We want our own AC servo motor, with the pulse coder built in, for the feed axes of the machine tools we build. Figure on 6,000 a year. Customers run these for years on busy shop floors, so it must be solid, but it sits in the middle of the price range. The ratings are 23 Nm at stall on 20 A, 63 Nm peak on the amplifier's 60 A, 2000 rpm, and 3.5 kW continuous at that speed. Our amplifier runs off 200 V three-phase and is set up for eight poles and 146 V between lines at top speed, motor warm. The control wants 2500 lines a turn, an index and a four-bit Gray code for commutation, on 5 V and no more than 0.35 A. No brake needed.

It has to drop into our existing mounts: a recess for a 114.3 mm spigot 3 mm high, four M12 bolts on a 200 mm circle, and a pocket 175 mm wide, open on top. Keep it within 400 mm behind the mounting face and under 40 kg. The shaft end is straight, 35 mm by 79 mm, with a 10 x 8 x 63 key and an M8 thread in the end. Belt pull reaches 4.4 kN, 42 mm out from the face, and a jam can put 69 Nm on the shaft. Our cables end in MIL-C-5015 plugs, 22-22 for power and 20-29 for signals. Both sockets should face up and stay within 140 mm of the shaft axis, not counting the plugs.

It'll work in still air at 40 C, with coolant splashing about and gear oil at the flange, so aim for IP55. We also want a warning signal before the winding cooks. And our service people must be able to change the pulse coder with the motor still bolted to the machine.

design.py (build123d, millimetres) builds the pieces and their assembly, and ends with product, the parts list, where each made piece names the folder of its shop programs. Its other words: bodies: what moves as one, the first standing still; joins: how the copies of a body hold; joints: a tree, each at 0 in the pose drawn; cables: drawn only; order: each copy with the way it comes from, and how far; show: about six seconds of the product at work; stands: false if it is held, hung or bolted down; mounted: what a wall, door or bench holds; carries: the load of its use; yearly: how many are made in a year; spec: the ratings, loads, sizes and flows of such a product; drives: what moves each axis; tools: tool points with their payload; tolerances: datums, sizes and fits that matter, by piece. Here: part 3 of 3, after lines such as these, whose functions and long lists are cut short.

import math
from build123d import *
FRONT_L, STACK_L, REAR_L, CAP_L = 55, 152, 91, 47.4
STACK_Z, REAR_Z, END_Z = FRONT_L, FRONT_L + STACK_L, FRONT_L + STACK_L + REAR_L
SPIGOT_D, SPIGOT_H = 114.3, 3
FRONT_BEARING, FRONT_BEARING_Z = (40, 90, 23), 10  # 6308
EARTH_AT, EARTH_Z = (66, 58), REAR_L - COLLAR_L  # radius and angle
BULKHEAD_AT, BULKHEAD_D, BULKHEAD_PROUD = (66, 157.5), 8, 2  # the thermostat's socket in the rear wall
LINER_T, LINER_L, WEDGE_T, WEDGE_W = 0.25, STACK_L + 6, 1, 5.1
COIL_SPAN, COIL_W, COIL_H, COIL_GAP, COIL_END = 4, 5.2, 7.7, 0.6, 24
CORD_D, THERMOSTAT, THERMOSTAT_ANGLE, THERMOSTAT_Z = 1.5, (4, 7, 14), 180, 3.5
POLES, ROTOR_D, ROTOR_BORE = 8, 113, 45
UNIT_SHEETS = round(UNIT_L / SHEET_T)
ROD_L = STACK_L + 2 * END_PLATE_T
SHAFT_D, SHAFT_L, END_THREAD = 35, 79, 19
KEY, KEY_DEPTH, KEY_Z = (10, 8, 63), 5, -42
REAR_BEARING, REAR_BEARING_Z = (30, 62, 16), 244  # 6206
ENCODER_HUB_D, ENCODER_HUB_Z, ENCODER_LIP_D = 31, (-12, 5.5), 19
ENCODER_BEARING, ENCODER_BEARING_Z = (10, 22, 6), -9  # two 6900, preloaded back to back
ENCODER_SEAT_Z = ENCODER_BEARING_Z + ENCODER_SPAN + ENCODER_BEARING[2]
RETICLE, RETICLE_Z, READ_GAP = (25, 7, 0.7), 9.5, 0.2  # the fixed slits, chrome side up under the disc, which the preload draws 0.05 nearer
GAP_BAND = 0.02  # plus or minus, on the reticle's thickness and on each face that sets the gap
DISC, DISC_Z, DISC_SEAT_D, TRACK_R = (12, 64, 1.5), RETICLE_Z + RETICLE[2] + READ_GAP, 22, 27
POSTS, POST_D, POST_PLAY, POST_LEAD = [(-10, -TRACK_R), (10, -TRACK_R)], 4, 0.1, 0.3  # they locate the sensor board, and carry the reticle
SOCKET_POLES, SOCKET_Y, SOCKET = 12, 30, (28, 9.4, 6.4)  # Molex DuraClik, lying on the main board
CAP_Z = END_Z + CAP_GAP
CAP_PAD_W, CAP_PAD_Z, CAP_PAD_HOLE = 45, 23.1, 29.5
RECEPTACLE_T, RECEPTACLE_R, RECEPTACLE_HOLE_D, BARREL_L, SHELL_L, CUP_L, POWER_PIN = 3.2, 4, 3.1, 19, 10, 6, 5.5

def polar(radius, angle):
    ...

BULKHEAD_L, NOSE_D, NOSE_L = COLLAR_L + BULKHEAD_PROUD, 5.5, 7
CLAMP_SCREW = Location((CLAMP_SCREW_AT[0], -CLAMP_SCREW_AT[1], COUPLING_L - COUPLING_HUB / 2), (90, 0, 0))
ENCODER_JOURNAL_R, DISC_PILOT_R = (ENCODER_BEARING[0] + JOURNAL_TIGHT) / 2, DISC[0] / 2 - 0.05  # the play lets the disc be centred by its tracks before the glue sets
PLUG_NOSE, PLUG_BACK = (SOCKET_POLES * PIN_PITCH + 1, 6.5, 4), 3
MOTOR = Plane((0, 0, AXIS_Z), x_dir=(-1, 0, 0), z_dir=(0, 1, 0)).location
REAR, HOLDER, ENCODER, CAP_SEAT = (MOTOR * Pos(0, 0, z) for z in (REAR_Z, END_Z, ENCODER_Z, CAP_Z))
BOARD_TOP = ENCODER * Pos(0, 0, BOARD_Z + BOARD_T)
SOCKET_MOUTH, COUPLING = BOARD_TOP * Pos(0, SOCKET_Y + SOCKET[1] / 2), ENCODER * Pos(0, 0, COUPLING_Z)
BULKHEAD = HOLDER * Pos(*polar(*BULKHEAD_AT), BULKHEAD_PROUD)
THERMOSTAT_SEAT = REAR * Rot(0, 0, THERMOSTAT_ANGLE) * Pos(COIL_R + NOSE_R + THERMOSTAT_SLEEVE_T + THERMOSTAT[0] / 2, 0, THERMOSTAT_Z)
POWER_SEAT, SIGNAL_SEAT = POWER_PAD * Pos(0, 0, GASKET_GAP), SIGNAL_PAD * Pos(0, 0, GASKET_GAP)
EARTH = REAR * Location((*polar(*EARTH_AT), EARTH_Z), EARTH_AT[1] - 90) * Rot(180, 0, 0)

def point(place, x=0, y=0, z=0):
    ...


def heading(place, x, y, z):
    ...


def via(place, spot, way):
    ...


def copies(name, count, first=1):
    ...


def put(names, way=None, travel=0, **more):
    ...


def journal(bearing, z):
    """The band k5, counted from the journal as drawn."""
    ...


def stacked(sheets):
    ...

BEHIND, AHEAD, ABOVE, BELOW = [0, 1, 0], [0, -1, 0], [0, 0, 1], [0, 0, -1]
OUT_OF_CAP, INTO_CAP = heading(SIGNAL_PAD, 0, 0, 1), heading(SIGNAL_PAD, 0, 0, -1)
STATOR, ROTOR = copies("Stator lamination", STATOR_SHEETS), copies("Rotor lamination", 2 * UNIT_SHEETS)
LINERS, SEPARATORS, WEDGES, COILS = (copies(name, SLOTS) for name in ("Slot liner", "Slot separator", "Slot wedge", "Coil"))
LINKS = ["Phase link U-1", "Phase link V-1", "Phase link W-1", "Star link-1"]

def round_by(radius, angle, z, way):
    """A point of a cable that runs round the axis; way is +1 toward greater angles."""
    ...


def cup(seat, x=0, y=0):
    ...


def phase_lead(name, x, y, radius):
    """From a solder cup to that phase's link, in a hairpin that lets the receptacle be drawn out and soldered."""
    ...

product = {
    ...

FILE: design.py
    # Power: 146 V three-phase, 20 A (60 A peak), from the amplifier in the machine's cabinet, which has the fuses and the emergency stop's contactor.
    #   Power receptacle A, B, C -> three 2.5 mm2 leads -> phase links U, V, W -> coils -> star link; D -> earth lead -> rear bracket.
    # Signal: 5 V, 0.35 A, from the machine's control.
    #   Signal receptacle -> 12-core harness -> main board J1 (5 V, 0 V, A, B, Z and their complements, C1, C2, C4, C8).
    #   Main board -> pin strips -> sensor board, whose scanner reads the tracks and regulates the emitter's current.
    #   Signal receptacle -> a pair of its own -> plug and socket in the rear wall -> thermostat. There is no brake and no fan.
    # Earth: power receptacle D -> earth lead -> rear bracket -> spring pins -> welded stack -> spring pins and tie bolts -> front bracket.
    "cables": [
        phase_lead("U", POWER_PIN, POWER_PIN, 72),
        phase_lead("V", -POWER_PIN, POWER_PIN, 70),
        phase_lead("W", -POWER_PIN, -POWER_PIN, 64),
        {"d": 3, "finish": "green plastic", "through": [
            cup(POWER_SEAT, POWER_PIN, -POWER_PIN), round_by(64, 68, REAR_Z + 71, -1), round_by(66, 40, REAR_Z + 58, -1),
            via(REAR, (*polar(66, 31), 68), (0, 0, 1)), round_by(67, 40, REAR_Z + EARTH_Z - 2.3, 1), via(EARTH, (12, 0, 2.3), (-1, 0, 0))]},
        # The harness lies once round the encoder, so that it is plugged with the cap beside the motor
        {"d": 5, "finish": "grey plastic", "through": [
            cup(SIGNAL_SEAT), via(CAP_SEAT, (17, 53, CAP_PAD_Z), (1, 0, 0)),
            *[round_by(60, 30 - 60 * k, CAP_Z + CAP_PAD_Z + 3 * k, -1) for k in range(5)],
            via(BOARD_TOP, (-17, 53.5, 4), (1, 0, 0)), via(SOCKET_MOUTH, (0, PLUG_BACK, SOCKET[2] / 2), (0, -1, 0))]},
        {"d": 2.5, "finish": "blue plastic", "through": [
            cup(SIGNAL_SEAT, 9, 0), via(CAP_SEAT, (19, 59, CAP_PAD_Z - 1), (1, 0, 0)),
            *[round_by(BULKHEAD_AT[0], 30 - 60 * k, CAP_Z + CAP_PAD_Z + k, -1) for k in range(4)],
            round_by(BULKHEAD_AT[0], BULKHEAD_AT[1] + 12, CAP_Z + CAP_PAD_Z + 3, -1), via(BULKHEAD, (0, 0, BULKHEAD_L), (0, 0, -1))]},
        {"d": 2.5, "finish": "blue plastic", "through": [
            via(THERMOSTAT_SEAT, (0.5, 0, THERMOSTAT[2]), (0, 0, 1)), via(THERMOSTAT_SEAT, (0.9, 0, COIL_END + 6), (0, 0, 1)),
            via(BULKHEAD, (0, 0, -BULKHEAD_L - 3), (0, 0, 1))]},
    ],
    "order": [
        {"group": "thermostat", "steps": [put("Thermostat sleeve-1"), put("Thermostat-1", BEHIND, 25)]},
        {"group": "stator", "steps": [
            *stacked(STATOR),
            put(LINERS, BEHIND, LINER_L), put(SEPARATORS, BEHIND, LINER_L),
            put("Phase paper-1", AHEAD, 10), put("Phase paper-2", BEHIND, 10),
            *[put(coil, in_place="wound") for coil in COILS],
            put(WEDGES, BEHIND, LINER_L + 40),
            *[put(link, BEHIND, 20) for link in LINKS],
            put("@thermostat", [1, 0, 0], 20),
            put(copies("Lacing cord", 2), in_place="tied")]},
        {"group": "front", "steps": [
            put("Front bracket-1"), put(["Front bearing inner-1", "Front bearing outer-1"], BEHIND, 50), put("Bearing retainer-1", BEHIND, 30),
            put(copies("Retainer screw", 4), BEHIND, 40), put(copies("Dowel", 2), BEHIND, 20)]},
        {"group": "rear", "steps": [
            put("Rear bracket-1"), put(copies("Dowel", 2, 3), AHEAD, 20), put("Holder pin-1", BEHIND, 20),
            *[put(f"Earth {part}-1", AHEAD, REAR_L) for part in ("terminal", "spring washer", "screw")]]},
        # Each core unit is stacked on a keyed mandrel, and slid from there onto the rods
        {"group": "front unit", "steps": stacked(ROTOR[:UNIT_SHEETS])},
        {"group": "rear unit", "steps": stacked(ROTOR[UNIT_SHEETS:])},
        {"group": "core", "steps": [
            put("End plate-1"), put(copies("Rotor rod", POLES), BEHIND, 20),
            put("@front unit", BEHIND, ROD_L), put(copies("Magnet", POLES), BEHIND, ROD_L), put("Centre disc-1", BEHIND, ROD_L / 2 + 2),
            put("@rear unit", BEHIND, ROD_L / 2), put(copies("Magnet", POLES, POLES + 1), BEHIND, ROD_L / 2),
            put("End plate-2", BEHIND, 20)]},
        # The core goes on at 200 C, in one stroke, before it is magnetised
        {"group": "rotor", "steps": [
            put("Shaft-1"), put("Core key-1", BELOW, 15), put("@core", BEHIND, 250), put(["Rear bearing inner-1", "Rear bearing outer-1"], BEHIND, 40)]},
        {"group": "holder", "steps": [put("Bearing holder-1"), put("Wave spring-1", AHEAD, 25)]},

        {"group": "sensor", "steps": [put("Sensor board-1"), put(copies("Pin strip", 2), BEHIND, 10)]},
        {"group": "board", "steps": [put("Main board-1"), put("Signal socket-1", BEHIND, 10), put("Emitter-1", AHEAD, 10)]},
        {"group": "spindle", "steps": [put("Encoder shaft-1"), put("Code disc-1", BEHIND, 20)]},
        # The spigot's screw, finger tight, keeps the cone in its place
        {"group": "coupling", "steps": [put(["Coupling-1", "Coupling cone-1"]), put("Coupling screw-1", BEHIND, 45)]},
        {"group": "encoder", "steps": [
            put("Encoder housing-1"), put(["Encoder bearing inner-2", "Encoder bearing outer-2"], AHEAD, 25),
            put("@sensor", BEHIND, 10), put(copies("Sensor board screw", 2), BEHIND, 25), put("Reticle-1", BEHIND, 15),
            # The shaft is pressed in against a sleeve on the rear inner ring; then its stem stands on the anvil, and the front inner ring is pressed on
            put("@spindle", BEHIND, 50), put("Encoder bearing spacer-1", AHEAD, 25), put("Encoder wave washer-1", AHEAD, 25),
            put(["Encoder bearing inner-1", "Encoder bearing outer-1"], AHEAD, 25), put("Encoder bore circlip-1", AHEAD, 20), put("Encoder spacer-1", AHEAD, 20),
            put("@coupling", AHEAD, 20), put("Coupling clamp screw-1", heading(COUPLING * CLAMP_SCREW, 0, 0, 1), 25),
            put("Dust ring-1", BEHIND, 30), put("@board", BEHIND, 15), put(copies("Main board screw", 4), BEHIND, 30)]},
        {"group": "cap", "steps": [
            put("Cap-1"), put(copies("Cap spacer", 4), AHEAD, 10), put("Cap gasket-1", AHEAD, 10), put("Signal gasket-1", OUT_OF_CAP, 10), put("Signal receptacle-1", OUT_OF_CAP, 25),
            put(copies("Sealing washer", 4), OUT_OF_CAP, 25), put(copies("Signal receptacle screw", 4), OUT_OF_CAP, 35), put(copies("Receptacle nut", 4), INTO_CAP, 20)]},
        put("@front"), put("@stator", BEHIND, 45), put("@rear", BEHIND, 45),
        *[put([f"Tie bolt seal-{k}", f"Tie bolt seal lip-{k}"], BEHIND, 35) for k in range(1, 5)], put(copies("Tie bolt", 4), BEHIND, 270),
        # The thermostat's socket hangs on its leads, and is reached through the opening for the rotor
        put("Thermostat socket-1", path=[heading(MOTOR, 0, 0, -18), heading(MOTOR, *polar(-BULKHEAD_AT[0], BULKHEAD_AT[1]), 0), heading(MOTOR, 0, 0, 45)]),
        # The rotor is drawn into the front bearing by its end thread, against a sleeve on the inner ring; the circlip goes in through the seal's seat
        put("@rotor", BEHIND, 385), put("Front circlip-1", AHEAD, 100),
        put("@holder", BEHIND, 65), put(copies("Holder screw", 4), BEHIND, 25),
        # The seal goes on over a thin sleeve, which keeps its lip off the keyway
        put("Oil seal-1", AHEAD, 90), put("Key-1", BELOW, 15),
        put("Power gasket-1", ABOVE, 10), put("Power receptacle-1", ABOVE, 25), put(copies("Power receptacle screw", 4), ABOVE, 35),
        put("@encoder", BEHIND, 65), put(copies("Encoder washer", 4), BEHIND, 25), put(copies("Encoder screw", 4), BEHIND, 35), put("Signal plug-1", ABOVE, 10),
        # Commutation zero: direct current in two phases holds the rotor, and the encoder shaft is turned by a split sleeve in its bore, as far as need be, to the edge of track C8.
        # The spigot's screw is tightened there, through sleeve and shaft; the housing's slots trim what is left
        put("Thermostat plug-1", BEHIND, 25),
        put("@cap", BEHIND, 55), put(copies("Cap screw", 4), BEHIND, 65),
        put("Nameplate film-1", ABOVE, 20), put("Nameplate-1", ABOVE, 20),
        put("Power dust cover-1", ABOVE, 30), put("Signal dust cover-1", OUT_OF_CAP, 30),
    ],
    "show": [{"move": {"shaft": 180}, "seconds": 1}, {"move": {"shaft": -180}, "seconds": 1.5}, {"move": {"shaft": 1080}, "seconds": 2.5, "steady": True}, {"move": {"shaft": 720}, "seconds": 1}],
    "stands": False,
    "mounted": ["Front bracket-1"],
    "carries": [{"on": ["Shaft-1"], "newtons": 4400}],
    # Journals, the two faces that the machine fits, and the faces that set the encoder's reading gap
    "tolerances": {
        "Shaft": {"features": [
            journal(FRONT_BEARING, FRONT_BEARING_Z), journal(REAR_BEARING, REAR_BEARING_Z), {"at": [SHAFT_D / 2, 0, KEY_Z], "size": [0, 0.01]}]},
        "Front bracket": {"features": [{"at": [SPIGOT_D / 2, 0, -SPIGOT_H / 2], "size": "h7"}]},
        "Encoder housing": {"features": [
            {"at": spot, "place": GAP_BAND} for spot in ([(ENCODER_LIP_D + ENCODER_BEARING[1]) / 4, 0, ENCODER_SEAT_Z], *[[x, y, RETICLE_Z] for x, y in POSTS])]},
        "Encoder shaft": {"datums": [[ENCODER_JOURNAL_R + 1, 0, ENCODER_SEAT_Z], [ENCODER_JOURNAL_R, 0, ENCODER_BEARING_Z]],
                          "features": [{"at": [DISC_SEAT_D / 2 - 1, 0, DISC_Z], "place": GAP_BAND}]},
    },
    "spec": {
        "grams": 34000, "volts": 146, "watts": 3500, "ip": 55,
        "mates": [["Front bracket-1", "PCD 200"]],
        "loads": [{"on": "Shaft-1", "newtons": 4400, "way": BELOW, "at": point(MOTOR, z=KEY_Z)}, {"joint": "shaft", "newton_metres": 69}],
    },
}
